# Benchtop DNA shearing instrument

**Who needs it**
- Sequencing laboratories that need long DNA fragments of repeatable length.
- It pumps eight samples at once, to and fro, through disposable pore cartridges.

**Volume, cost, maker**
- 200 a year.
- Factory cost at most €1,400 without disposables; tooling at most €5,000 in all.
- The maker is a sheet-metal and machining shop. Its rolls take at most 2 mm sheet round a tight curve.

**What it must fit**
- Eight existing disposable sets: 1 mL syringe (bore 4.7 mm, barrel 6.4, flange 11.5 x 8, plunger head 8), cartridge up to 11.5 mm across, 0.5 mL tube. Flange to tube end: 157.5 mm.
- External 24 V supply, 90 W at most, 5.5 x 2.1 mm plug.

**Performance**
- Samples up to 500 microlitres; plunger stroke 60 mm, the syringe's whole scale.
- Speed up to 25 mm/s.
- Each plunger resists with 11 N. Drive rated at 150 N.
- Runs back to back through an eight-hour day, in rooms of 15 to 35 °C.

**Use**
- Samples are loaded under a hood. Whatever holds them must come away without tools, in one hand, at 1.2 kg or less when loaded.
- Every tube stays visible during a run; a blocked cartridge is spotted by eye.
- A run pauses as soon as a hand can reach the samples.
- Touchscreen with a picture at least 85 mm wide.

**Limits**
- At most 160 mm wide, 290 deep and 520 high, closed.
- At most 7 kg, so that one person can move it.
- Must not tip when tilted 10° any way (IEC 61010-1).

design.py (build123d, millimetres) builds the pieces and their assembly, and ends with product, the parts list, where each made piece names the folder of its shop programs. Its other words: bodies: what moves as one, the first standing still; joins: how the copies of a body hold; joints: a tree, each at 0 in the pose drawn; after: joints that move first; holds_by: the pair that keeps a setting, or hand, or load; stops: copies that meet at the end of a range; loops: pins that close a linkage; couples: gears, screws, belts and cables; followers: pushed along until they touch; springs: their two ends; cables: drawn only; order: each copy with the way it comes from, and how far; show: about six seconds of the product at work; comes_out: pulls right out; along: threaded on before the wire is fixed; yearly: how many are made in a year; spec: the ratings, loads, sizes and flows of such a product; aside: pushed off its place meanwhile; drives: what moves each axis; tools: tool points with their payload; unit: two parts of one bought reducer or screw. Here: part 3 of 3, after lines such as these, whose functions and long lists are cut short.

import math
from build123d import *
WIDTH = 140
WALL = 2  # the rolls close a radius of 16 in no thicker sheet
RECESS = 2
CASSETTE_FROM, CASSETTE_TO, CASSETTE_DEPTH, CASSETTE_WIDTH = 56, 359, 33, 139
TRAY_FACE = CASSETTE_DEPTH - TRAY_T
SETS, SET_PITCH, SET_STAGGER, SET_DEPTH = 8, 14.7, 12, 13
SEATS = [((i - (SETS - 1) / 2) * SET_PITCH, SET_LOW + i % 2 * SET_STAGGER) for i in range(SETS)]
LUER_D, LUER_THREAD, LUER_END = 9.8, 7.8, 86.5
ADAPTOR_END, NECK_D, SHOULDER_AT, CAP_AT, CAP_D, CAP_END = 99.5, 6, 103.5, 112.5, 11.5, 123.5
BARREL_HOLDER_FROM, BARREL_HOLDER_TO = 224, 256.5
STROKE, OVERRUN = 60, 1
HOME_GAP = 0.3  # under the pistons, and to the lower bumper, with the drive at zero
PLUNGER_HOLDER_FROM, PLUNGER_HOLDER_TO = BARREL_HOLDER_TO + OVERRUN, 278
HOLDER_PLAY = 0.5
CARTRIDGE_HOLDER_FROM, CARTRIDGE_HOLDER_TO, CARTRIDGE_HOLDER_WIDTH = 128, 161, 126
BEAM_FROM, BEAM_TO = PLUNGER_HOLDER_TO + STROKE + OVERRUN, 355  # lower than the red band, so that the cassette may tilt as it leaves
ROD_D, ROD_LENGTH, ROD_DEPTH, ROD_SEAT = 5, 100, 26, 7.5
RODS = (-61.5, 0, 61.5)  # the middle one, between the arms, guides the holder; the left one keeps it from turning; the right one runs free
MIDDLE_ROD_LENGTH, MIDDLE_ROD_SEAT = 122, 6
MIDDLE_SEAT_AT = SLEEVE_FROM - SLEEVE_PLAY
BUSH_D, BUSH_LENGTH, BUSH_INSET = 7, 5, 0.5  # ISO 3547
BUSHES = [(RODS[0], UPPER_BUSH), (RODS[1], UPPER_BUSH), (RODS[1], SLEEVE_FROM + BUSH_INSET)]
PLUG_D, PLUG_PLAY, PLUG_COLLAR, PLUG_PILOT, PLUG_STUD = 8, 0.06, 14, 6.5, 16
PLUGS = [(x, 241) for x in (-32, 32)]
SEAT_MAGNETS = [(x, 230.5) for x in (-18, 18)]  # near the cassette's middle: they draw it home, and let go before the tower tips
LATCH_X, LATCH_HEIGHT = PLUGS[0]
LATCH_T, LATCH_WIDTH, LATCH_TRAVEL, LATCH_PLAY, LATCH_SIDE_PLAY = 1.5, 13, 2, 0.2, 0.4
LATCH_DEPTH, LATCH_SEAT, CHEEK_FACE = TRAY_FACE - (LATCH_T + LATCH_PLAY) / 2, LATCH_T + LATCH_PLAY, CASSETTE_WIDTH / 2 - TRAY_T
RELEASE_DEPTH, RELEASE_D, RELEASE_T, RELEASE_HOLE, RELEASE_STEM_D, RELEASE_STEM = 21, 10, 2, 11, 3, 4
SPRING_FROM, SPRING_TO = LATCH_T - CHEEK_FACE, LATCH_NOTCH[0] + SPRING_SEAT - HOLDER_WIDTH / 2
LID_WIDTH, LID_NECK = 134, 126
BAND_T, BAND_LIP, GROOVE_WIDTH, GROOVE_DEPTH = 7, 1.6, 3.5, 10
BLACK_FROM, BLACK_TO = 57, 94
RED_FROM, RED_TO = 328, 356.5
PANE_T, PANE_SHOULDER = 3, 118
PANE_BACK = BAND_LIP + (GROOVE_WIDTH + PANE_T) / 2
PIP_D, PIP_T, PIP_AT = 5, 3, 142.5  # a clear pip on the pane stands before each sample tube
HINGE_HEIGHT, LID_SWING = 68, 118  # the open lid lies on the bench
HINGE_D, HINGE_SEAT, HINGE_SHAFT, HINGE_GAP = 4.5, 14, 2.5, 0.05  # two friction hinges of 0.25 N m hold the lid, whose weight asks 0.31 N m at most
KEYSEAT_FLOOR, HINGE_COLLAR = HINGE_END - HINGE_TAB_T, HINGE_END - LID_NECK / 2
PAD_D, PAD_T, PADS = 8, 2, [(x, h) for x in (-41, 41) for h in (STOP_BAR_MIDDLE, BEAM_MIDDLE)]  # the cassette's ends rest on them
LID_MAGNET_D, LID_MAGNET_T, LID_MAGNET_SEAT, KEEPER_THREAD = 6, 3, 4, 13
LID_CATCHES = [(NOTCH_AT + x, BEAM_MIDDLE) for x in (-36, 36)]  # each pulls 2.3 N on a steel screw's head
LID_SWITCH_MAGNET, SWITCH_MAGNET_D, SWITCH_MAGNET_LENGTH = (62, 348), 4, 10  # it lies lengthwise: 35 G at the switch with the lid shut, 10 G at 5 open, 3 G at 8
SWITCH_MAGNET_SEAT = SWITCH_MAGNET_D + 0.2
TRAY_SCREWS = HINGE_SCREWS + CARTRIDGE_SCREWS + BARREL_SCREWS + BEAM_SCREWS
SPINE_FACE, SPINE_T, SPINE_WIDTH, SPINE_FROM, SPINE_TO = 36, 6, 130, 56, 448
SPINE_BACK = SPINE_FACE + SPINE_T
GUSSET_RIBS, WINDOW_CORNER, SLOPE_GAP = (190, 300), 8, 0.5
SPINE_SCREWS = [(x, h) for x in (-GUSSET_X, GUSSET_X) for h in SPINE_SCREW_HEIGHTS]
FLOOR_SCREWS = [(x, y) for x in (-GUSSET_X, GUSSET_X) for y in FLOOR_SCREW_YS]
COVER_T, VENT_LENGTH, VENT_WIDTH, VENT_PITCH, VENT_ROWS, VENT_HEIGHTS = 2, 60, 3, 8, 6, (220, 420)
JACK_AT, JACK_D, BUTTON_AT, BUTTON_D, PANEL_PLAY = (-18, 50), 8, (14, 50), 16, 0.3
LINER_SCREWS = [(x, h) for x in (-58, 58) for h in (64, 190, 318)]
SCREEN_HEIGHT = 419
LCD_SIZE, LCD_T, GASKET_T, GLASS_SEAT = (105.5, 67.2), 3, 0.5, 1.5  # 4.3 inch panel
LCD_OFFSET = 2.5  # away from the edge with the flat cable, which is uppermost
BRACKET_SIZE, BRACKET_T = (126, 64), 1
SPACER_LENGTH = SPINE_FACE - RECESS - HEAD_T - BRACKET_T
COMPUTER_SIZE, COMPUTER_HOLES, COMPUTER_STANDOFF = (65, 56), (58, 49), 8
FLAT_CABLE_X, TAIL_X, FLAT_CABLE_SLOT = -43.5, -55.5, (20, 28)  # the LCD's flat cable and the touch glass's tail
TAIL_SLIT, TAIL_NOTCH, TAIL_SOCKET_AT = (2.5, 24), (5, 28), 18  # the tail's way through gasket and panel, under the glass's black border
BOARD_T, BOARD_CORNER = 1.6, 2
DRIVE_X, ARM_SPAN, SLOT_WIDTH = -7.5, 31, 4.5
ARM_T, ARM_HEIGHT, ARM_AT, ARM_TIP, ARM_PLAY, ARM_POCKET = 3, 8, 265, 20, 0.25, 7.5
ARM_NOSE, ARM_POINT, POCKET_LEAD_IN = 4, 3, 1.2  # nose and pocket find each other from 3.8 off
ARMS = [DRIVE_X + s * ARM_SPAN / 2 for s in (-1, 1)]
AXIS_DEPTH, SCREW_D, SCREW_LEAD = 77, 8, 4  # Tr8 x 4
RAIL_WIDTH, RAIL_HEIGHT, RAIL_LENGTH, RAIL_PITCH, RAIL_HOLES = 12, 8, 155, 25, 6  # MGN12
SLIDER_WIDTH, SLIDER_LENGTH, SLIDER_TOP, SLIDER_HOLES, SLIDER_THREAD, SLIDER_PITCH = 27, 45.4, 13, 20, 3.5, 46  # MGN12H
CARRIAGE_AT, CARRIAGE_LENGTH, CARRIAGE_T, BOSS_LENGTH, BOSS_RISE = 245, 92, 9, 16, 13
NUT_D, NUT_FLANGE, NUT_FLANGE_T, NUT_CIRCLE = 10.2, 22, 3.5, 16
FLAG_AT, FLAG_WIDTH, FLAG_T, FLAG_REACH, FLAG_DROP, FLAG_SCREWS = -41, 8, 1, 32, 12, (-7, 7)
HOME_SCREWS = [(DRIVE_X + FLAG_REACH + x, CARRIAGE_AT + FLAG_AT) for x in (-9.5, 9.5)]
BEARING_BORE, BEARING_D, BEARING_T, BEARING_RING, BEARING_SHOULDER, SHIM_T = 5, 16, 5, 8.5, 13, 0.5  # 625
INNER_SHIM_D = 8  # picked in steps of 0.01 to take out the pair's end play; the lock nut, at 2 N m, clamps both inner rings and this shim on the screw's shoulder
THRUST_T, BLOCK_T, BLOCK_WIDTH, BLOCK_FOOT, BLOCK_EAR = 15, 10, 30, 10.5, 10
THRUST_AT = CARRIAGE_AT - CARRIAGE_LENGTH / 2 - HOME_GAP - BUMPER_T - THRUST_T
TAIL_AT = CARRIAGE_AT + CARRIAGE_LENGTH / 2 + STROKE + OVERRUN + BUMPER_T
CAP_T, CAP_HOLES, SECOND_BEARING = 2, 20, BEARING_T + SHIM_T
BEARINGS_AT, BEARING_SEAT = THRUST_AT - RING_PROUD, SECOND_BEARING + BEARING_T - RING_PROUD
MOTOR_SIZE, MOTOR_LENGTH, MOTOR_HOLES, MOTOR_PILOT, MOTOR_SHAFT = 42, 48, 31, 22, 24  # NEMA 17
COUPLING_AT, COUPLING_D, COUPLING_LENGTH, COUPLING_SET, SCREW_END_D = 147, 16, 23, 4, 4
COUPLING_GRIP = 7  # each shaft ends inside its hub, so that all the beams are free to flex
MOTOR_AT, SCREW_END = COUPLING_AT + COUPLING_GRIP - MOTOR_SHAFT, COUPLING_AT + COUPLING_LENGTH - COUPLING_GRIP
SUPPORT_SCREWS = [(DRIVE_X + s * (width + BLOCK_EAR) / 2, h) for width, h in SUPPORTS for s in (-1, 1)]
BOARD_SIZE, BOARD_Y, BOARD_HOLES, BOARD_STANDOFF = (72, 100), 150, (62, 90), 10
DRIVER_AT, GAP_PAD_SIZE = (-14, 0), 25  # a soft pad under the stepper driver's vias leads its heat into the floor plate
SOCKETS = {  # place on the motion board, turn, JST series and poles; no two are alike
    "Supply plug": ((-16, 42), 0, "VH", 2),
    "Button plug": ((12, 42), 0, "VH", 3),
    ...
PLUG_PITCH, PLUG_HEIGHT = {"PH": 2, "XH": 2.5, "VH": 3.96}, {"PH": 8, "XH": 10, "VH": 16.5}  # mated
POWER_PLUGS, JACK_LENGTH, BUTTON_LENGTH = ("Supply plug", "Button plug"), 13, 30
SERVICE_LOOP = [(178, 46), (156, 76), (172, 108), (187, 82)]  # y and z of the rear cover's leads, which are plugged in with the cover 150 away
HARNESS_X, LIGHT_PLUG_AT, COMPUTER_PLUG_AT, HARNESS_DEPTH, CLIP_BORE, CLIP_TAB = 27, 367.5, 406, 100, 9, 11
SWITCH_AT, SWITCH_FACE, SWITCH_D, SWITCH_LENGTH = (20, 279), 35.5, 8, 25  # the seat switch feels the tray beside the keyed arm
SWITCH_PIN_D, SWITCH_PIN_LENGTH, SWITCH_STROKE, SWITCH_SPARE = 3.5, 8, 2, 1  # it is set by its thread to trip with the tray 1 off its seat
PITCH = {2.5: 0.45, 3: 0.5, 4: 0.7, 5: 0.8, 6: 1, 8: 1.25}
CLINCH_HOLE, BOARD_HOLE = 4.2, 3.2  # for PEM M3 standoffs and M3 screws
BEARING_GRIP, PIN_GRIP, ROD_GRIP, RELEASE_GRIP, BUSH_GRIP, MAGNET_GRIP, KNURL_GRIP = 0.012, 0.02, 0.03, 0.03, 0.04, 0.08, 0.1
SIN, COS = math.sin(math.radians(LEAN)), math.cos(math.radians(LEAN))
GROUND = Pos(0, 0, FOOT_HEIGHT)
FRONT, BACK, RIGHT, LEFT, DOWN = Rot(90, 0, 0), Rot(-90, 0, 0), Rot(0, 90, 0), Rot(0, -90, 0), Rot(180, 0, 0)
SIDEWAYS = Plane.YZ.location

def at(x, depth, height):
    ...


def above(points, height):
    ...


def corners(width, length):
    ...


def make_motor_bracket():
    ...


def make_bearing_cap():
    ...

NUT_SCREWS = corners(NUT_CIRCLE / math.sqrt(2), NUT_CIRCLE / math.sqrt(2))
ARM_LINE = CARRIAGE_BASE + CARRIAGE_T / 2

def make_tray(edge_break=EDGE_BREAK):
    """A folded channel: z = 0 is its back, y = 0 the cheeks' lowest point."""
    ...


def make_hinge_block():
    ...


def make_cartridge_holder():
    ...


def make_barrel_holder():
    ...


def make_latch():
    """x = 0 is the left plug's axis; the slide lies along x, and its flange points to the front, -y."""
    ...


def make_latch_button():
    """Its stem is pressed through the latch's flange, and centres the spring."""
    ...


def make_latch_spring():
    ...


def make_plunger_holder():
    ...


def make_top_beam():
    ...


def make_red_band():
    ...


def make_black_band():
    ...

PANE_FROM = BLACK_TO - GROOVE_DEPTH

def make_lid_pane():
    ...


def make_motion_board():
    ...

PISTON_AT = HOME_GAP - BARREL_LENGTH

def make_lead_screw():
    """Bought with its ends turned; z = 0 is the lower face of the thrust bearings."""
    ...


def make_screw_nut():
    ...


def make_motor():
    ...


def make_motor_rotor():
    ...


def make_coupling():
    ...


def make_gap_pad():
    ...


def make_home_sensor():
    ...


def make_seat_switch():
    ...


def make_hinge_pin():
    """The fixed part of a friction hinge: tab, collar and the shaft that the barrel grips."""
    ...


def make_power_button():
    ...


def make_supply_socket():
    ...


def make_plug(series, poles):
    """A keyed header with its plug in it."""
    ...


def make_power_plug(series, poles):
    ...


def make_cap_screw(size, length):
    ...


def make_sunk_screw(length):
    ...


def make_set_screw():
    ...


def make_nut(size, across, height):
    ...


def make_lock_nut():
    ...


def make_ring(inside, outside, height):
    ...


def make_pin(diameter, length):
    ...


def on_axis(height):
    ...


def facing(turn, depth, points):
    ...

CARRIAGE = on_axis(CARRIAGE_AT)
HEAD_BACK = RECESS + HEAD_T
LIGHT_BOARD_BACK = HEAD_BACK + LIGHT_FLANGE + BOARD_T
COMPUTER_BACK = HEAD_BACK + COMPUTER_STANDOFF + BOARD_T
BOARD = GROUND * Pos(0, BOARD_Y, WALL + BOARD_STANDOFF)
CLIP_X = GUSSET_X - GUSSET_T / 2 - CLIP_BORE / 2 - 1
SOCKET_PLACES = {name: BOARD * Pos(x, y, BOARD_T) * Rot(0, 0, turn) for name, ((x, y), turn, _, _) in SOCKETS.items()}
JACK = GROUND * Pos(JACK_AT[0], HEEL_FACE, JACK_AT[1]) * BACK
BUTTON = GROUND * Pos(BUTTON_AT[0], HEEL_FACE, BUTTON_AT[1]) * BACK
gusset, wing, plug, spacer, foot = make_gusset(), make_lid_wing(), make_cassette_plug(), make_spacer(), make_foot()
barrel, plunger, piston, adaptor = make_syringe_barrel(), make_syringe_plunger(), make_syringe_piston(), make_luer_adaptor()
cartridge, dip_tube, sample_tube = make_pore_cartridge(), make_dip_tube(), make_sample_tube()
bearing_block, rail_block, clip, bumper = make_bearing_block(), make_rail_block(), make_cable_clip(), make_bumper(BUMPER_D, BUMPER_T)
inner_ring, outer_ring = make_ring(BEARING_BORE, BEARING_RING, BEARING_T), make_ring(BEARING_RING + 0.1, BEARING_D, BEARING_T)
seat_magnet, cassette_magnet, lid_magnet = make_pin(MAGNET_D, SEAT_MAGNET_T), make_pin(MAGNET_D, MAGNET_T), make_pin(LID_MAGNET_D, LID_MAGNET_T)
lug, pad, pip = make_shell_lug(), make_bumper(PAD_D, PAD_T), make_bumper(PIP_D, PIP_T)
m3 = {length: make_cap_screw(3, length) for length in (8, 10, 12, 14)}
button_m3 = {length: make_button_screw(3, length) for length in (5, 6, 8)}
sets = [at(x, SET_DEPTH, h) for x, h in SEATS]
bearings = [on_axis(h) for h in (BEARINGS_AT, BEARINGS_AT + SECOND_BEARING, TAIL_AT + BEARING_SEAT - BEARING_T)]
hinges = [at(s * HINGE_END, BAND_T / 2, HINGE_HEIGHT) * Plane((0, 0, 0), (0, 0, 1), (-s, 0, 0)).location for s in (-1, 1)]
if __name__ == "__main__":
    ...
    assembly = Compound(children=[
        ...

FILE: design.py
        CARRIAGE * Pos(0, 0, BOSS_LENGTH / 2) * make_screw_nut(),  # Screw nut-1
        *[CARRIAGE * Pos(x, y, BOSS_LENGTH / 2 + NUT_FLANGE_T) * m3[10] for x, y in NUT_SCREWS],  # Nut screw
        on_axis(BEARINGS_AT) * make_lead_screw(),  # Lead screw-1
        *[on_axis(h) * bearing_block for h in (THRUST_AT, TAIL_AT)],  # Bearing block
        *[place * inner_ring for place in bearings],  # Bearing inner ring
        *[place * outer_ring for place in bearings],  # Bearing outer ring
        on_axis(BEARINGS_AT + BEARING_T) * make_ring(10, BEARING_D - 0.1, SHIM_T),  # Bearing shim-1
        on_axis(BEARINGS_AT + BEARING_T) * make_ring(BEARING_BORE + 0.05, INNER_SHIM_D, SHIM_T),  # Inner shim-1
        on_axis(BEARINGS_AT - CAP_T) * make_bearing_cap(),  # Bearing cap-1
        *[on_axis(BEARINGS_AT - CAP_T) * Pos(x, y) * DOWN * m3[8] for x, y in corners(CAP_HOLES, CAP_HOLES)],  # Cap screw
        on_axis(BEARINGS_AT) * DOWN * make_lock_nut(),  # Lock nut-1
        on_axis(THRUST_AT + THRUST_T) * Pos(0, ARM_LINE) * DOWN * bumper,  # Bumper-1
        on_axis(TAIL_AT) * Pos(0, ARM_LINE) * bumper,  # Bumper-2
        on_axis(MOTOR_AT) * make_motor_bracket(),  # Motor bracket-1
        on_axis(MOTOR_AT) * make_motor(),  # Motor-1
        on_axis(MOTOR_AT) * make_motor_rotor(),  # Motor rotor-1
        *[on_axis(MOTOR_AT + BLOCK_T) * Pos(x, y) * m3[14] for x, y in corners(MOTOR_HOLES, MOTOR_HOLES)],  # Motor screw
        on_axis(COUPLING_AT) * make_coupling(),  # Coupling-1
        on_axis(COUPLING_AT + COUPLING_SET) * Pos(0, 5 / 2 - 0.5 + 5) * BACK * make_set_screw(),  # Set screw-1
        on_axis(COUPLING_AT + COUPLING_LENGTH - COUPLING_SET) * Pos(0, SCREW_END_D / 2 - 0.5 + 5) * BACK * make_set_screw(),  # Set screw-2
        *[place * make_cap_screw(4, 16) for place in facing(BACK, SPINE_BACK + BLOCK_FOOT, SUPPORT_SCREWS)],  # Support screw
        at(DRIVE_X + FLAG_REACH, SPINE_BACK, CARRIAGE_AT + FLAG_AT) * BACK * make_home_sensor(),  # Home sensor-1
        *[place * m3[8] for place in facing(BACK, SPINE_BACK + 3, HOME_SCREWS)],  # Sensor screw
        at(SWITCH_AT[0], SWITCH_FACE, SWITCH_AT[1]) * BACK * make_seat_switch(),  # Seat switch-1
        at(SWITCH_AT[0], CASSETTE_DEPTH, SWITCH_AT[1]) * BACK * make_pin(SWITCH_PIN_D, SWITCH_PIN_LENGTH),  # Switch pin-1
        at(SWITCH_AT[0], SPINE_BACK, SWITCH_AT[1]) * BACK * make_nut(SWITCH_D, 13, 4),  # Switch nut-1
        *[GROUND * Pos(x, BOARD_Y + y, WALL) * make_ring(3, CLINCH_HOLE, BOARD_STANDOFF) for x, y in corners(*BOARD_HOLES)],  # Board standoff
        BOARD * Pos(*DRIVER_AT) * make_gap_pad(),  # Thermal pad-1
        BOARD * make_motion_board(),  # Motion board-1
        *[BOARD * Pos(x, y, BOARD_T) * m3[8] for x, y in corners(*BOARD_HOLES)],  # Board screw
        SOCKET_PLACES["Supply plug"] * make_power_plug(*SOCKETS["Supply plug"][2:]),  # Supply plug-1
        SOCKET_PLACES["Button plug"] * make_power_plug(*SOCKETS["Button plug"][2:]),  # Button plug-1
        SOCKET_PLACES["Motor plug"] * make_plug(*SOCKETS["Motor plug"][2:]),  # Motor plug-1
        SOCKET_PLACES["Display plug"] * make_plug(*SOCKETS["Display plug"][2:]),  # Display plug-1
        SOCKET_PLACES["Light plug"] * make_plug(*SOCKETS["Light plug"][2:]),  # Light plug-1
        SOCKET_PLACES["Home plug"] * make_plug(*SOCKETS["Home plug"][2:]),  # Home plug-1
        SOCKET_PLACES["Seat plug"] * make_plug(*SOCKETS["Seat plug"][2:]),  # Seat plug-1
        *[at(CLIP_X, HARNESS_DEPTH, h) * clip for h in GUSSET_RIBS],  # Cable clip
        *[at(CLIP_X + CLIP_BORE / 2 - 1, HARNESS_DEPTH - CLIP_TAB, h) * LEFT * m3[8] for h in GUSSET_RIBS],  # Clip screw
        JACK * make_supply_socket(),  # Supply socket-1
        JACK * Pos(0, 0, -COVER_T) * DOWN * make_nut(8, 13, 4),  # Socket nut-1
        BUTTON * make_power_button(),  # Power button-1
        BUTTON * Pos(0, 0, -COVER_T) * DOWN * make_nut(BUTTON_D, 19, 3),  # Button nut-1
        at(0, CASSETTE_DEPTH, CASSETTE_FROM) * FRONT * make_tray(),  # Tray-1
        at(0, TRAY_FACE, BLACK_FROM) * FRONT * make_hinge_block(),  # Hinge block-1
        at(0, TRAY_FACE, CARTRIDGE_HOLDER_FROM) * FRONT * make_cartridge_holder(),  # Cartridge holder-1
        at(0, TRAY_FACE, BARREL_HOLDER_TO) * FRONT * make_barrel_holder(),  # Barrel holder-1
        at(0, TRAY_FACE - HOLDER_PLAY, PLUNGER_HOLDER_FROM) * FRONT * make_plunger_holder(),  # Plunger holder-1
        at(0, TRAY_FACE, BEAM_FROM) * FRONT * make_top_beam(),  # Top beam-1
        *[place * button_m3[8] for place in facing(BACK, CASSETTE_DEPTH, TRAY_SCREWS)],  # Tray screw
        *[place * cassette_magnet for place in facing(FRONT, TRAY_FACE, SEAT_MAGNETS)],  # Cassette magnet
        at(LATCH_X, LATCH_DEPTH, LATCH_HEIGHT) * make_latch(),  # Latch-1
        at(-CHEEK_FACE, RELEASE_DEPTH, LATCH_HEIGHT) * LEFT * make_latch_button(),  # Latch button-1
        at(SPRING_FROM, RELEASE_DEPTH, LATCH_HEIGHT) * RIGHT * make_latch_spring(),  # Latch spring-1
        *[at(x, ROD_DEPTH, BARREL_HOLDER_TO - ROD_SEAT) * make_pin(ROD_D, ROD_LENGTH) for x in RODS[::2]],  # Guide rod
        at(RODS[1], ROD_DEPTH, MIDDLE_SEAT_AT - MIDDLE_ROD_SEAT) * make_pin(ROD_D, MIDDLE_ROD_LENGTH),  # Middle rod-1
        *[at(x, ROD_DEPTH, h) * make_ring(ROD_D + 0.06, BUSH_D + BUSH_GRIP, BUSH_LENGTH) for x, h in BUSHES],  # Bush
        *[place * make_sunk_screw(12) for place in facing(FRONT, BAND_T, LID_CATCHES)],  # Lid keeper
        at(0, BAND_T, RED_FROM) * FRONT * make_red_band(),  # Red band-1
        at(0, BAND_T, BLACK_FROM) * FRONT * make_black_band(),  # Black band-1
        at(0, PANE_BACK, PANE_FROM) * FRONT * make_lid_pane(),  # Lid pane-1
        *[at(s * (LID_WIDTH - PANE_T) / 2, PANE_BACK, PANE_SHOULDER) * SIDEWAYS * wing for s in (-1, 1)],  # Lid wing
        *[place * pip for place in facing(FRONT, PANE_BACK, above(SEATS, PIP_AT))],  # Lid pip
        *[place * lid_magnet for place in facing(BACK, BAND_T - LID_MAGNET_SEAT, LID_CATCHES)],  # Lid magnet

        at(LID_SWITCH_MAGNET[0], BAND_T - SWITCH_MAGNET_SEAT + SWITCH_MAGNET_D / 2, LID_SWITCH_MAGNET[1] - SWITCH_MAGNET_LENGTH / 2) * make_pin(SWITCH_MAGNET_D, SWITCH_MAGNET_LENGTH),  # Switch magnet-1
        *[place * make_hinge_pin() for place in hinges],  # Hinge pin
        *[place * Pos(0, 0, HINGE_COLLAR) * make_ring(HINGE_SHAFT - PIN_GRIP, HINGE_D, HINGE_SEAT) for place in hinges],  # Hinge barrel
        *[place * barrel for place in sets],  # Syringe barrel
        *[place * plunger for place in sets],  # Syringe plunger
        *[place * Pos(0, 0, PISTON_AT) * piston for place in sets],  # Syringe piston
        *[place * adaptor for place in sets],  # Luer adaptor
        *[place * cartridge for place in sets],  # Pore cartridge
        *[place * dip_tube for place in sets],  # Dip tube
        *[place * sample_tube for place in sets],  # Sample tube
    ])


def spot(place):
    return [round(v, 3) for v in place.position]


def copies(name, count, first=1):
    return [f"{name}-{i}" for i in range(first, first + count)]


def made(folder, material, finish):
    return {"folder": folder, "material": material, "finish": finish}


def thread(male, size, start, end, pitch=None):
    return {"male": male, "d": size, "pitch": pitch or PITCH[size], "from": list(start), "to": list(end)}


def put(names, way=None, travel=40):
    step = {"put": names if isinstance(names, list) else [names]}
    return {**step, "from": way, "travel": travel} if way else step


def group(name, *steps):
    return {"group": name, "steps": list(steps)}


def along(way, distance):
    return [v * distance for v in way]


UP, AFT, PLUS_X, PLUS_Y, PLUS_Z = [0, SIN, COS], [0, COS, -SIN], [1, 0, 0], [0, 1, 0], [0, 0, 1]
BELOW, FORE, MINUS_X, MINUS_Y, MINUS_Z = (along(way, -1) for way in (UP, AFT, PLUS_X, PLUS_Y, PLUS_Z))
CHARCOAL, BLACK_ANODISED, BLACK_ACETAL = "#3d3d49 paint", "#1b1b1d anodised aluminium", "#242426 plastic"
ALUMINIUM, SHEET_ALUMINIUM, STAINLESS, ACETAL = "aluminium 6061-T6", "aluminium 5052-H32", "stainless steel 304", "acetal (POM)"
SYRINGE, RAIL_SET = "syringe 1 mL Luer lock, three-part", "linear ball rail MGN12 x 155 with two MGN12H blocks"
SCREW_SET = "lead screw Tr8 x 4 (P2) with turned ends and flanged anti-backlash nut"
STEPPER, CARTRIDGE = "stepper motor NEMA 17 x 48, 1.8 deg, 0.45 N m, 1.5 A", "DNA shearing cartridge with pore disc and dip tube"
HINGE, SEAT_SWITCH = "torque hinge 4.5 x 14, knurled press-in barrel and pin with tab, 0.25 N m", "plunger switch M8 x 25, snap action, change-over, gold contacts, 30 V 0.1 A"


def header(series, poles):
    return {"bought": f"connector JST {series} {poles}-way, header with plug", "finish": "white plastic", "material": "PA6", "grams": 1}


def from_socket(name, x=0.0):
    return ["base", spot(SOCKET_PLACES[name] * Pos(x, 0, PLUG_HEIGHT[SOCKETS[name][2]])), PLUS_Z]


def via(x, depth, height, way):
    return ["base", spot(at(x, depth, height)), way]


def harness(socket, offset, height, depth):
    """A cable from the motion board up through the clips, and forward through the spine."""
    run = HARNESS_DEPTH + offset
    return [from_socket(socket), *[via(CLIP_X, run, h, UP) for h in GUSSET_RIBS], via(CLIP_X, run, height - 35, UP),
            via(HARNESS_X, run - 35, height, FORE), via(HARNESS_X, depth + PLUG_HEIGHT["XH"], height, FORE)]


def heel_leads(socket, place, length):
    """Two wires from the board to the rear cover, in a service loop over the board."""
    (_, _, series, poles), leads = SOCKETS[socket], []
    for s, finish in ((-1, "red plastic"), (1, "black plastic")):
        tag = spot(place * Pos(2 * s, 0, -length))
        loop = [["base", spot(GROUND * Pos(tag[0], y, z)), way] for (y, z), way in zip(SERVICE_LOOP, (MINUS_Y, PLUS_Z, PLUS_Y, MINUS_Z))]
        leads.append({"d": 1.8, "finish": finish, "through": [from_socket(socket, s * (poles - 1) * PLUG_PITCH[series] / 2), *loop, ["base", tag, PLUS_Y]]})
    return leads


def disposable_set(i):
    return group(f"set {i}", put([f"Syringe barrel-{i}", f"Syringe plunger-{i}", f"Syringe piston-{i}"]), put(f"Luer adaptor-{i}", BELOW, 15),
                 put([f"Pore cartridge-{i}", f"Dip tube-{i}"], BELOW, 15), put(f"Sample tube-{i}", BELOW, 45))


def bearing(i):
    return [f"Bearing inner ring-{i}", f"Bearing outer ring-{i}"]


EACH_SET = range(1, SETS + 1)
PLUNGER_FORCE, DRIVE_FORCE = 11, 150

product = {
    "name": "DNA shearing instrument",
    "yearly": 200,
    "pieces": {
        "Shell": made("shell", SHEET_ALUMINIUM, CHARCOAL),
        "Floor plate": made("floor_plate", "mild steel S235", CHARCOAL),
        "Gusset": made("gusset", ALUMINIUM, "aluminium"),
        "Spine": {**made("spine", ALUMINIUM, "aluminium"), "threads": [thread(False, SWITCH_D, (x, y, 0), (x, y, SPINE_T)) for x, y in above([SWITCH_AT], SPINE_FROM)]},
        "Bay liner": made("bay_liner", STAINLESS, "stainless steel"),
        "Lower panel": made("lower_panel", SHEET_ALUMINIUM, CHARCOAL),
        "Rear cover": made("rear_cover", SHEET_ALUMINIUM, CHARCOAL),
        "Cassette plug": {**made("cassette_plug", "stainless steel 303", "stainless steel"), "threads": [thread(True, 6, (0, 0, -PLUG_STUD), (0, 0, -PLUG_PILOT - 2))]},
        "Display panel": made("display_panel", ALUMINIUM, CHARCOAL),
        "Screen gasket": made("screen_gasket", "foam", "black foam"),
        "Display bracket": made("display_bracket", "galvanised steel DX51D", "zinc steel"),
        "Light diffuser": made("light_diffuser", "acrylic", "#a30d14 plastic"),  # opal, lit red when idle and green in a run
        "Light board": made("light_board", "FR4", "green plastic"),
        "Motion board": made("motion_board", "FR4", "green plastic"),
        "Carriage": made("carriage", ALUMINIUM, "aluminium"),
        "Arm": made("arm", STAINLESS, "stainless steel"),
        "Home flag": made("home_flag", STAINLESS, "stainless steel"),
        "Bearing block": made("bearing_block", ALUMINIUM, "aluminium"),
        "Motor bracket": made("motor_bracket", ALUMINIUM, "aluminium"),
        "Bearing cap": made("bearing_cap", STAINLESS, "stainless steel"),
        "Tray": made("tray", SHEET_ALUMINIUM, "brushed aluminium"),
        "Hinge block": made("hinge_block", ACETAL, "#141415 plastic"),
        "Cartridge holder": made("cartridge_holder", ACETAL, BLACK_ACETAL),
        "Barrel holder": made("barrel_holder", ACETAL, BLACK_ACETAL),
        "Plunger holder": made("plunger_holder", ALUMINIUM, BLACK_ANODISED),
        "Top beam": made("top_beam", ACETAL, BLACK_ACETAL),
        "Red band": made("red_band", ALUMINIUM, "#b00810 anodised aluminium"),
        "Black band": made("black_band", ALUMINIUM, "#0c0c0d anodised aluminium"),
        "Lid pane": made("lid_pane", "acrylic", "clear"),
        "Lid wing": made("lid_wing", "acrylic", "clear"),
        "Shell lug": made("shell_lug", SHEET_ALUMINIUM, CHARCOAL),
        "Keyed arm": made("keyed_arm", STAINLESS, "stainless steel"),
        "Latch": made("latch", STAINLESS, "stainless steel"),
        "Latch button": made("latch_button", "stainless steel 303", "stainless steel"),
        "Latch spring": made("latch_spring", STAINLESS, "stainless steel"),
        "Motor": {"bought": STEPPER, "finish": "blackened steel", "material": "steel", "grams": 280,
                  "threads": [thread(False, 3, (x, y, 0), (x, y, -4.5)) for x, y in corners(MOTOR_HOLES, MOTOR_HOLES)]},
        "Motor rotor": {"bought": STEPPER, "finish": "steel", "material": "steel", "grams": 80},
        "Coupling": {"bought": "beam coupling 16 x 23, bores 4 and 5, for set screws", "finish": "aluminium", "material": "aluminium", "grams": 10,
                     "threads": [thread(False, 3, (0, COUPLING_D / 2, z), (0, 2.5, z)) for z in (COUPLING_SET, COUPLING_LENGTH - COUPLING_SET)]},
        "Lead screw": {"bought": SCREW_SET, "finish": "stainless steel", "material": "stainless steel", "grams": 60, "threads": [thread(True, 5, (0, 0, -8.5), (0, 0, 1))]},
        "Screw nut": {"bought": SCREW_SET, "finish": "black plastic", "material": "acetal", "grams": 5},
        "Rail": {"bought": RAIL_SET, "finish": "steel", "material": "steel", "grams": 100},
        "Rail block": {"bought": RAIL_SET, "finish": "steel", "material": "steel", "grams": 54,
                       "threads": [thread(False, 3, (x, y, SLIDER_TOP), (x, y, SLIDER_TOP - SLIDER_THREAD)) for x, y in corners(SLIDER_HOLES, SLIDER_HOLES)]},
        "Bearing inner ring": {"bought": "BEARING 625"},
        "Bearing outer ring": {"bought": "BEARING 625"},
        "Bearing shim": {"bought": "shim ring DIN 988 10 x 16 x 0.5", "finish": "steel", "material": "steel", "grams": 0.5},
        "Inner shim": {"bought": "precision shim ring 5 x 8 x 0.5", "finish": "steel", "material": "steel", "grams": 0.1},
        "Bumper": {"bought": "FOOT 10x3"},
        "Seat pad": {"bought": "FOOT 8x2"},
        "Lid pip": {"bought": "FOOT 5x3", "finish": "clear"},
        "Foot": {"bought": "screw-on rubber foot 15 x 4 with steel washer inside", "finish": "black rubber", "material": "rubber", "grams": 1},
        "Guide rod": {"bought": "ground stainless shaft 5 h6 x 100", "finish": "stainless steel", "material": "stainless steel", "grams": 15},
        "Middle rod": {"bought": "ground stainless shaft 5 h6 x 122", "finish": "stainless steel", "material": "stainless steel", "grams": 19},
        "Bush": {"bought": "PTFE-lined plain bearing ISO 3547 5 x 7 x 5", "finish": "grey plastic", "material": "PTFE", "grams": 0.6},
        "Hinge pin": {"bought": HINGE, "finish": "steel", "material": "steel", "grams": 2},
        "Hinge barrel": {"bought": HINGE, "finish": "steel", "material": "steel", "grams": 1.2},
        "Touch glass": {"bought": "capacitive touch glass 121 x 83 x 1.1", "finish": "clear", "material": "glass", "grams": 28},
        "LCD": {"bought": "TFT display 4.3 inch 480 x 272 with backlight, 5 V 1 W", "finish": "white plastic", "material": "glass", "grams": 48},
        "Display computer": {"bought": "single-board computer 65 x 56, 5 V 3 W", "finish": "green plastic", "material": "FR4", "grams": 29},
        "Head spacer": {"bought": "hexagon spacer M3 x 25, male and female", "finish": "brass", "material": "brass", "grams": 5,
                        "threads": [thread(True, 3, (0, 0, 0), (0, 0, 6)), thread(False, 3, (0, 0, -SPACER_LENGTH), (0, 0, 8 - SPACER_LENGTH))]},
        "Home sensor": {"bought": "slotted optical sensor, 5 mm slot, 5 V 20 mA", "finish": "black plastic", "material": "PC", "grams": 3},
        "Seat switch": {"bought": SEAT_SWITCH, "finish": "nickel", "material": "brass", "grams": 7, "threads": [thread(True, SWITCH_D, (0, 0, 0), (0, 0, SWITCH_LENGTH))]},
        "Switch pin": {"bought": SEAT_SWITCH, "finish": "stainless steel", "material": "stainless steel", "grams": 0.6},
        "Supply socket": {"bought": "JACK 5.5x2.1"},
        "Power button": {"bought": "latching push switch 16 mm with nut, 36 V 5 A", "finish": "stainless steel", "material": "stainless steel", "grams": 12,
                         "threads": [thread(True, BUTTON_D, (0, 0, 0), (0, 0, -12), 1)]},
        "Button nut": {"bought": "panel nut M16 x 1", "finish": "stainless steel", "material": "brass", "grams": 3, "threads": [thread(False, BUTTON_D, (0, 0, 0), (0, 0, 3), 1)]},
        **{name: header(series, poles) for name, (_, _, series, poles) in SOCKETS.items()},
        "Light board plug": header("XH", 5),
        "Thermal pad": {"bought": "soft thermal gap pad 25 x 25 x 8, 6 W/mK, insulating, self-adhesive", "finish": "grey rubber", "material": "silicone rubber", "grams": 15},
        "Cable clip": {"bought": "nylon P-clip 9 mm", "finish": "white plastic", "material": "PA6", "grams": 1},
        "Syringe barrel": {"bought": SYRINGE, "finish": "clear", "material": "PP", "grams": 1.5,
                           "threads": [thread(False, LUER_THREAD, (0, 0, -LUER_END), (0, 0, 7.5 - LUER_END), 2.5)]},
        "Syringe plunger": {"bought": SYRINGE, "finish": "white plastic", "material": "PP", "grams": 0.8},
        "Syringe piston": {"bought": SYRINGE, "finish": "#3a3340 rubber", "material": "rubber", "grams": 0.1},
        "Luer adaptor": {"bought": "adaptor, female Luer lock to M6", "finish": "#cfcfd8 plastic", "material": "PP", "grams": 0.7,
                         "threads": [thread(True, LUER_THREAD, (0, 0, -LUER_END), (0, 0, 7 - LUER_END), 2.5), thread(False, NECK_D, (0, 0, -ADAPTOR_END), (0, 0, 6 - ADAPTOR_END))]},
        "Pore cartridge": {"bought": CARTRIDGE, "finish": "#38383b plastic", "material": "PP", "grams": 1.5,
                           "threads": [thread(True, NECK_D, (0, 0, -ADAPTOR_END - 1), (0, 0, 6 - ADAPTOR_END))]},
        "Dip tube": {"bought": CARTRIDGE, "finish": "clear", "material": "PTFE", "grams": 0.1},
        "Sample tube": {"bought": "skirted sample tube 0.5 mL", "finish": "#d9dcea plastic", "material": "PP", "grams": 1},
        "Panel stud": {"bought": "STUD M3x10", "finish": CHARCOAL},
        "Lug screw": {"bought": "socket screw M4 x 8 with captive washer, ISO 10644", "finish": "blackened steel", "material": "steel", "grams": 2,
                      "threads": [thread(True, 4, (0, 0, -7.2), (0, 0, -1))]},
        **{name: {"bought": standard} for standard, names in {
            "ISO4762 M2.5x6": ["Computer screw"],
            "ISO4762 M3x8": ["Rail screw", "Arm screw", "Cap screw", "Sensor screw", "Clip screw", "Flag screw", "Board screw"],
            "ISO4762 M3x10": ["Light screw", "Nut screw"],
            "ISO4762 M3x12": ["Head screw", "Carriage screw"],
            "ISO4762 M3x14": ["Motor screw"],
            "ISO4762 M4x16": ["Support screw"],
            "ISO7380 M3x6": ["Liner screw", "Foot screw"],
            "ISO7380 M3x8": ["Tray screw"],
            "ISO7380 M3x5": ["Shell screw"],
            "ISO7380 M4x10": ["Cover screw"],
            "ISO10642 M4x12": ["Floor screw", "Lid keeper"],
            "ISO10642 M4x14": ["Spine screw"],
            "ISO4026 M3x5": ["Set screw"],
            "ISO4032 M3": ["Panel nut"],
            "ISO4032 M6": ["Plug nut"],
            "ISO4035 M8": ["Switch nut"],
            "ISO4035 M8x1": ["Socket nut"],
            "ISO7040 M5": ["Lock nut"],
            "ISO7089 M3": ["Panel washer"],
            "ISO7089 M6": ["Plug washer"],
            "ISO2338 3x8": ["Arm dowel"],
            "STANDOFF M2.5x8": ["Computer standoff"],
            "STANDOFF M3x10": ["Board standoff"],
            "MAGNET 8x4": ["Seat magnet"],
            "MAGNET 8x3": ["Cassette magnet"],
            "MAGNET 6x3": ["Lid magnet"],
            "MAGNET 4x10": ["Switch magnet"],
        }.items() for name in names},
    },
    "bodies": {
        "base": ["Shell-1"],
        "carriage": ["Carriage-1", "Home flag-1", "Screw nut-1", "Arm-1", "Keyed arm-1", *copies("Rail block", 2), *copies("Carriage screw", 8),
                     *copies("Arm screw", 4), *copies("Arm dowel", 4), *copies("Flag screw", 2), *copies("Nut screw", 4)],
        "screw": ["Lead screw-1", "Lock nut-1", "Inner shim-1", "Coupling-1", "Motor rotor-1", *copies("Set screw", 2), *copies("Bearing inner ring", 3)],
        "cassette": ["Tray-1", "Hinge block-1", "Cartridge holder-1", "Barrel holder-1", "Top beam-1", *copies("Tray screw", len(TRAY_SCREWS)),
                     *copies("Cassette magnet", 2), *copies("Guide rod", 2), "Middle rod-1", "Latch spring-1", *copies("Lid keeper", 2), *copies("Hinge pin", 2),
                     *[f"{name}-{i}" for name in ("Syringe barrel", "Luer adaptor", "Pore cartridge", "Dip tube", "Sample tube") for i in EACH_SET]],
        "holder": ["Plunger holder-1", *copies("Bush", len(BUSHES)), *copies("Syringe plunger", SETS), *copies("Syringe piston", SETS)],
        "lid": ["Lid pane-1", "Red band-1", "Black band-1", *copies("Lid wing", 2), *copies("Lid pip", SETS), *copies("Lid magnet", 2), "Switch magnet-1", *copies("Hinge barrel", 2)],
        "latch": ["Latch-1", "Latch button-1"],
        "switch pin": ["Switch pin-1"],
    },
    # The set screws, and the screws in carriage, rail, motor and bearing blocks, take removable thread locker
    "joins": [
        *[[name, "Shell-1", "weld"] for name in copies("Shell lug", 4)],  # TIG, from inside, in a jig that locates on the underside
        *[[name, "Lower panel-1", "press"] for name in copies("Panel stud", 2)],
        *[[name, "Bay liner-1", "glue"] for name in copies("Seat pad", len(PADS))],
        *[[name, "Floor plate-1", "press"] for name in copies("Board standoff", 4)],
        ["Thermal pad-1", "Floor plate-1", "glue"],
        *[[name, "Display bracket-1", "press"] for name in copies("Computer standoff", 4)],
        *[[name, "Spine-1", "glue"] for name in copies("Seat magnet", len(SEAT_MAGNETS))],
        *[[name, "Screen gasket-1", "glue"] for name in ("Display panel-1", "Touch glass-1", "LCD-1")],  # the gasket is double-sided tape
        *[[name, "Carriage-1", "press"] for name in copies("Arm dowel", 4)],
        ["Bumper-1", "Bearing block-1", "glue"],
        ["Bumper-2", "Bearing block-2", "glue"],
        *[[name, "Bearing block-1", "press"] for name in copies("Bearing outer ring", 2)],
        ["Bearing outer ring-3", "Bearing block-2", "press"],
        *[[f"{name}-1", "Motion board-1", "solder"] for name in SOCKETS],
        ["Light board plug-1", "Light board-1", "solder"],
        *[[name, "Barrel holder-1", "press"] for name in ("Middle rod-1", "Guide rod-2")],  # the beam shuts all three rods in
        *[[name, "Barrel holder-1", "press"] for name in copies("Cassette magnet", 2)],
        ["Latch button-1", "Latch-1", "press"],
        *[[name, "Plunger holder-1", "press"] for name in copies("Bush", len(BUSHES))],
        *[[name, "Red band-1", "glue"] for name in (*copies("Lid magnet", 2), "Switch magnet-1")],
        *[[name, "Lid pane-1", "glue"] for name in copies("Lid pip", SETS)],
        *[[name, "Black band-1", "press"] for name in copies("Hinge barrel", 2)],
        *[["Lid pane-1", name, "glue"] for name in ("Red band-1", "Black band-1", *copies("Lid wing", 2))],  # elastic in the grooves, solvent at the wings
        *[[f"Syringe barrel-{i}", "Barrel holder-1", "snap"] for i in EACH_SET],
        *[[f"Sample tube-{i}", f"Pore cartridge-{i}", "press"] for i in EACH_SET],  # pushed on by hand, drawn line to line
    ],
    "joints": [
        {"name": "drive", "type": "slide", "on": "base", "moves": "carriage", "at": spot(CARRIAGE), "axis": UP, "range": [-HOME_GAP, STROKE + OVERRUN]},
        {"name": "screw", "type": "hinge", "on": "base", "moves": "screw", "at": spot(on_axis(THRUST_AT)), "axis": UP},
        # two pairs of magnets draw the cassette home, and the latch locks it on its plugs
        {"name": "cassette", "type": "slide", "on": "base", "moves": "cassette", "at": spot(at(0, CASSETTE_DEPTH, PLUGS[0][1])), "axis": FORE, "range": [0, 60], "comes_out": True,
         "after": {"latch": LATCH_TRAVEL}},
        {"name": "latch", "type": "slide", "on": "cassette", "moves": "latch", "at": spot(at(LATCH_X, LATCH_DEPTH, LATCH_HEIGHT)), "axis": PLUS_X, "range": [0, LATCH_TRAVEL]},
        {"name": "seat switch", "type": "slide", "on": "base", "moves": "switch pin", "at": spot(at(SWITCH_AT[0], SWITCH_FACE, SWITCH_AT[1])), "axis": FORE, "range": [-SWITCH_SPARE, SWITCH_STROKE]},
        {"name": "plungers", "type": "slide", "on": "cassette", "moves": "holder", "at": spot(at(0, ROD_DEPTH, ARM_AT)), "axis": UP, "range": [-HOME_GAP, STROKE + OVERRUN]},
        # the hinges hold the lid wherever it is left; shut, two magnets hold it too; right open, its tip lies on the bench as its tail meets the stop
        {"name": "lid", "type": "hinge", "on": "cassette", "moves": "lid", "at": spot(at(0, BAND_T / 2, HINGE_HEIGHT)), "axis": PLUS_X, "range": [0, LID_SWING],
         "holds_by": ["Hinge pin-1", "Hinge barrel-1"]},
    ],
    "stops": [
        {"joint": "drive", "at": -HOME_GAP, "between": ["Carriage-1", "Bumper-1"]},
        {"joint": "drive", "at": STROKE + OVERRUN, "between": ["Carriage-1", "Bumper-2"]},
        {"joint": "cassette", "at": 0, "between": ["Tray-1", "Cassette plug-1"]},
        {"joint": "latch", "at": 0, "between": ["Latch-1", "Tray-1"]},
        {"joint": "latch", "at": LATCH_TRAVEL, "between": ["Latch-1", "Barrel holder-1"]},
        {"joint": "lid", "at": 0, "between": ["Red band-1", "Top beam-1"]},
        {"joint": "lid", "at": LID_SWING, "between": ["Black band-1", "Hinge block-1"]},
    ],
    "springs": [{"copy": "Latch spring-1", "from": ["cassette", spot(at(SPRING_TO, RELEASE_DEPTH, LATCH_HEIGHT))], "to": ["latch", spot(at(SPRING_FROM, RELEASE_DEPTH, LATCH_HEIGHT))]}],
    "followers": [{"joint": "seat switch", "between": ["Switch pin-1", "Tray-1"], "toward": 1}],
    "couples": [{"follows": "screw", "drive": "drive", "ratio": -360 / SCREW_LEAD, "between": ["Lead screw-1", "Screw nut-1"], "unit": True}],
    "loops": [{"between": ["holder", "carriage"], "type": "slot", "at": spot(at(ARMS[0], ARM_TIP + ARM_NOSE + 1, ARM_AT)), "axis": PLUS_X, "along": FORE}],  # two flat arms in pockets, which they leave when the cassette is taken off
    # 0.25 N m at 375 rpm and 0.4 N m at a crawl, through a lead of 4 at 40 %; the plungers ask 88 N and the holder's bushes 9 N, 16 N at worst
    "drives": [{"joint": "drive", "by": ["Motor-1", "Motor rotor-1"], "rated": DRIVE_FORCE, "peak": 250, "speed": 25, "brake": False}],
    "tools": [{"on": "Plunger holder-1", "at": spot(at(0, SET_DEPTH, ARM_AT)), "payload_kg": 9}],
    # Rails: 24 V 3.75 A from the external 90 W supply, by the socket, the power button, a 2 A time-lag fuse and a diode; 5 V 3 A from the motion board's converter.
    # Motor: 24 V, 1.5 A a phase, from the TMC2226 by the four-core motor cable. No brake and no encoder: steps are counted and the driver senses a stall.
    # Display computer: 5 V 0.8 A and a serial pair by the display cable; it feeds the LCD by its flat cable, and the touch glass by its tail.
    # Light board: 5 V 0.1 A, red, green and "lid shut" by the five-core light cable; a transistor there inverts the magnetic switch's low-active output.
    # Home sensor: 5 V 20 mA and its output by a three-core cable. Seat switch: 5 V, "cassette seated" and "bay empty" by a three-core cable.
    # Stop: a gate enables the driver for a run only while the cassette is seated and its lid is shut. With the bay empty it lets the arms seek zero,
    # on an output of its own and at 0.4 A (under 70 N). Each of these signals is high when true, so an open wire stops the drive. The power button cuts everything.
    "cables": [
        *heel_leads("Supply plug", JACK, JACK_LENGTH),
        *heel_leads("Button plug", BUTTON, BUTTON_LENGTH),
        {"d": 4, "finish": "grey plastic", "through": [from_socket("Motor plug"), via(DRIVE_X, AXIS_DEPTH + MOTOR_SIZE / 2 + 6, MOTOR_AT - MOTOR_LENGTH + 6, FORE)]},
        {"d": 4, "finish": "grey plastic", "through": harness("Display plug", 2.1, COMPUTER_PLUG_AT, COMPUTER_BACK)},
        {"d": 4, "finish": "black plastic", "through": harness("Light plug", -2.1, LIGHT_PLUG_AT, LIGHT_BOARD_BACK)},
        {"d": 3, "finish": "black plastic", "through": [from_socket("Home plug"), via(HARNESS_X, 80, 165, UP), via(DRIVE_X + FLAG_REACH + 2, SPINE_BACK + PLUG_HEIGHT["XH"], CARRIAGE_AT + FLAG_AT - 11, FORE)]},
        {"d": 3, "finish": "black plastic", "through": [from_socket("Seat plug"), via(HARNESS_X, 104, 110, UP), via(HARNESS_X, 88, 165, UP), via(HARNESS_X, 88, SWITCH_AT[1] - 25, UP),
                                                        via(SWITCH_AT[0], SWITCH_FACE + SWITCH_LENGTH, SWITCH_AT[1], FORE)]},
        {"d": 0.3, "finish": "#c98a2b plastic", "through": [via(0, RECESS + GLASS_SEAT + LCD_T + 0.5, SCREEN_HEIGHT + LCD_OFFSET + LCD_SIZE[1] / 2, BELOW),
                                                            via(FLAT_CABLE_X + 10, HEAD_BACK - 2, SCREEN_HEIGHT, MINUS_X), via(FLAT_CABLE_X, HEAD_BACK + BRACKET_T, SCREEN_HEIGHT, AFT),
                                                            via(-COMPUTER_SIZE[0] / 2, COMPUTER_BACK + 1, SCREEN_HEIGHT, PLUS_X)]},
        {"d": 0.3, "finish": "black plastic", "through": [via(TAIL_X, RECESS + GLASS_SEAT - GASKET_T, SCREEN_HEIGHT, AFT), via(TAIL_X, HEAD_BACK + 2 * BRACKET_T, SCREEN_HEIGHT, AFT),
                                                          via(-COMPUTER_SIZE[0] / 2, COMPUTER_BACK + 1, SCREEN_HEIGHT + TAIL_SOCKET_AT, PLUS_X)]},
    ],
    "order": [
        put("Floor plate-1"),
        put(copies("Board standoff", 4), MINUS_Z, 15),
        put("Thermal pad-1", PLUS_Z),
        group("motion board", put("Motion board-1"), put([f"{name}-1" for name in SOCKETS], PLUS_Z, 15)),
        put("@motion board", PLUS_Z),
        put(copies("Board screw", 4), PLUS_Z),
        group("right gusset", put("Gusset-2"), put(copies("Cable clip", 2), MINUS_X), put(copies("Clip screw", 2), MINUS_X)),
        put("@right gusset", PLUS_Z),
        put("Gusset-1", PLUS_Z),
        put(copies("Floor screw", len(FLOOR_SCREWS)), MINUS_Z),
        group("carriage", put("Carriage-1"), put("Arm-1", MINUS_X), put("Keyed arm-1", PLUS_X), put(copies("Arm dowel", 2), MINUS_X), put(copies("Arm dowel", 2, 3), PLUS_X),
              put(copies("Arm screw", 2), MINUS_X), put(copies("Arm screw", 2, 3), PLUS_X), put("Home flag-1", AFT), put(copies("Flag screw", 2), AFT)),
        group("thrust bearing", put("Bearing block-1"), put(bearing(2), BELOW), put(["Bearing shim-1", "Inner shim-1"], BELOW), put(bearing(1), BELOW),
              put("Bearing cap-1", BELOW), put(copies("Cap screw", 4), BELOW), put("Bumper-1", UP)),
        group("tail bearing", put("Bearing block-2"), put(bearing(3), BELOW), put("Bumper-2", BELOW)),
        group("motor", put("Motor bracket-1"), put(["Motor-1", "Motor rotor-1"], BELOW), put(copies("Motor screw", 4), UP), put("Coupling-1", UP), put("Set screw-1", AFT)),
        group("drive", put("Spine-1"), put(copies("Seat magnet", len(SEAT_MAGNETS)), FORE), put("Rail-1", AFT), put(copies("Rail screw", RAIL_HOLES), AFT),
              put(copies("Rail block", 2), UP, 160),
              put("Home sensor-1", AFT), put(copies("Sensor screw", 2), AFT), put("@carriage", AFT, 60), put(copies("Carriage screw", 8), AFT),
              put("@thrust bearing", AFT, 60), put(copies("Support screw", 2, 3), AFT, 60), put(["Lead screw-1", "Screw nut-1"], UP, 300), put(copies("Nut screw", 4), UP),
              put("Lock nut-1", BELOW), {"put": ["@tail bearing"], "path": [along(UP, 13), along(AFT, 60)]}, put(copies("Support screw", 2, 5), AFT, 60),
              {"put": ["@motor"], "path": [along(BELOW, COUPLING_GRIP + 3), along(AFT, 70)]}, put(copies("Support screw", 2), AFT, 60), put("Set screw-2", AFT),
              put(["Seat switch-1", "Switch pin-1"], AFT), put("Switch nut-1", AFT)),
        put("@drive", FORE, 90),
        put(copies("Spine screw", len(SPINE_SCREWS)), FORE),
        group("bay", put("Lower panel-1"), put(copies("Panel stud", 2), FORE), put("Bay liner-1", AFT), put(copies("Panel washer", 2), AFT),
              put(copies("Panel nut", 2), AFT), put(copies("Seat pad", len(PADS)), FORE)),
        put("@bay", FORE, 60),
        put(copies("Liner screw", len(LINER_SCREWS)), FORE),
        put(copies("Cassette plug", 2), FORE),
        put(copies("Plug washer", 2), AFT),
        put(copies("Plug nut", 2), AFT),
        group("bracket", put("Display bracket-1"), put(copies("Computer standoff", 4), FORE), put("Display computer-1", AFT), put(copies("Computer screw", 4), AFT)),
        group("light board", put("Light board-1"), put("Light board plug-1", AFT)),
        group("head", put("Display panel-1"), put("LCD-1", FORE), put("Screen gasket-1", FORE), put("Touch glass-1", FORE), put("Light diffuser-1", AFT),
              put("@light board", AFT), put(copies("Light screw", 2), AFT), put("@bracket", AFT), put(copies("Head spacer", 4), AFT)),
        put("@head", FORE, 60),
        put(copies("Head screw", 4), AFT),
        group("shell", put("Shell-1"), put(copies("Shell lug", 2), PLUS_X, 30), put(copies("Shell lug", 2, 3), MINUS_X, 30)),
        put("@shell", PLUS_Y, 280),
        put(copies("Lug screw", 4), AFT, 110),
        put(copies("Shell screw", 4), MINUS_Z),
        put(copies("Foot", 4), MINUS_Z),
        put(copies("Foot screw", 4), MINUS_Z),
        group("rear cover", put("Rear cover-1"), put(["Supply socket-1", "Power button-1"], PLUS_Y), put(["Socket nut-1", "Button nut-1"], MINUS_Y)),
        {"put": ["@rear cover"], "path": [[0, 4.2, -0.3], along(PLUS_Y, 60)]},
        put(copies("Cover screw", 6), AFT),
        put(copies("Cover screw", 2, 7), PLUS_Y),
        group("plunger holder", put("Plunger holder-1"), put(copies("Bush", 2), UP), put("Bush-3", BELOW)),
        group("beam", put("Top beam-1"), put(copies("Lid keeper", 2), FORE)),
        group("latch", put("Latch-1"), put("Latch button-1", MINUS_X)),
        group("holders", put("Barrel holder-1"), put(copies("Cassette magnet", 2), AFT), put([*copies("Guide rod", 2), "Middle rod-1"], UP), put("@plunger holder", UP, 130), put("@beam", UP),
              put("Latch spring-1", MINUS_X), put("@latch", MINUS_X, 50)),
        group("lid", put("Lid pane-1"), put(copies("Lid wing", 2), AFT), put(copies("Lid pip", SETS), AFT), put("Red band-1", UP), put("Black band-1", BELOW),
              put([*copies("Lid magnet", 2), "Switch magnet-1"], AFT)),
        group("hinged lid", put("Hinge block-1"), put("@lid", FORE), put(["Hinge pin-1", "Hinge barrel-1"], MINUS_X), put(["Hinge pin-2", "Hinge barrel-2"], PLUS_X)),
        *[disposable_set(i) for i in EACH_SET],
        group("cassette", put("@holders"), {**put("Tray-1", AFT), "aside": {name: along(PLUS_X, LATCH_TRAVEL) for name in ("Latch-1", "Latch button-1")}},
              put("Cartridge holder-1", FORE), put(copies("Tray screw", 12, 5), AFT),
              *[put(f"@set {i}", FORE) for i in EACH_SET],
              {"put": ["@hinged lid"], "path": [along(FORE, 2), along(BELOW, 26), along(FORE, 50)]}, put(copies("Tray screw", 4), AFT)),
        put("@cassette", FORE, 60),  # the left plug's taper pushes the latch aside, and it snaps into the neck
    ],
    "show": [
        {"move": {"lid": 90}, "seconds": 0.9},
        {"move": {"lid": 0}, "seconds": 0.9},
        {"light": True, "seconds": 0.3},
        {"move": {"drive": STROKE}, "seconds": 2.4, "steady": True},
        {"move": {"drive": 0}, "seconds": 2.4, "steady": True},
    ],
    "spec": {
        "size": [WIDTH, 250, 470], "grams": 6000, "volts": 24, "watts": 90,
        "work": [{"drive": "drive", "by": "motor", "out": "plungers", "travel": STROKE, "newtons": SETS * PLUNGER_FORCE, "rated": DRIVE_FORCE}],
        "loads": [{"on": "Plunger holder-1", "newtons": DRIVE_FORCE, "way": UP, "at": spot(at(0, SET_DEPTH, ARM_AT))}],
    },
}
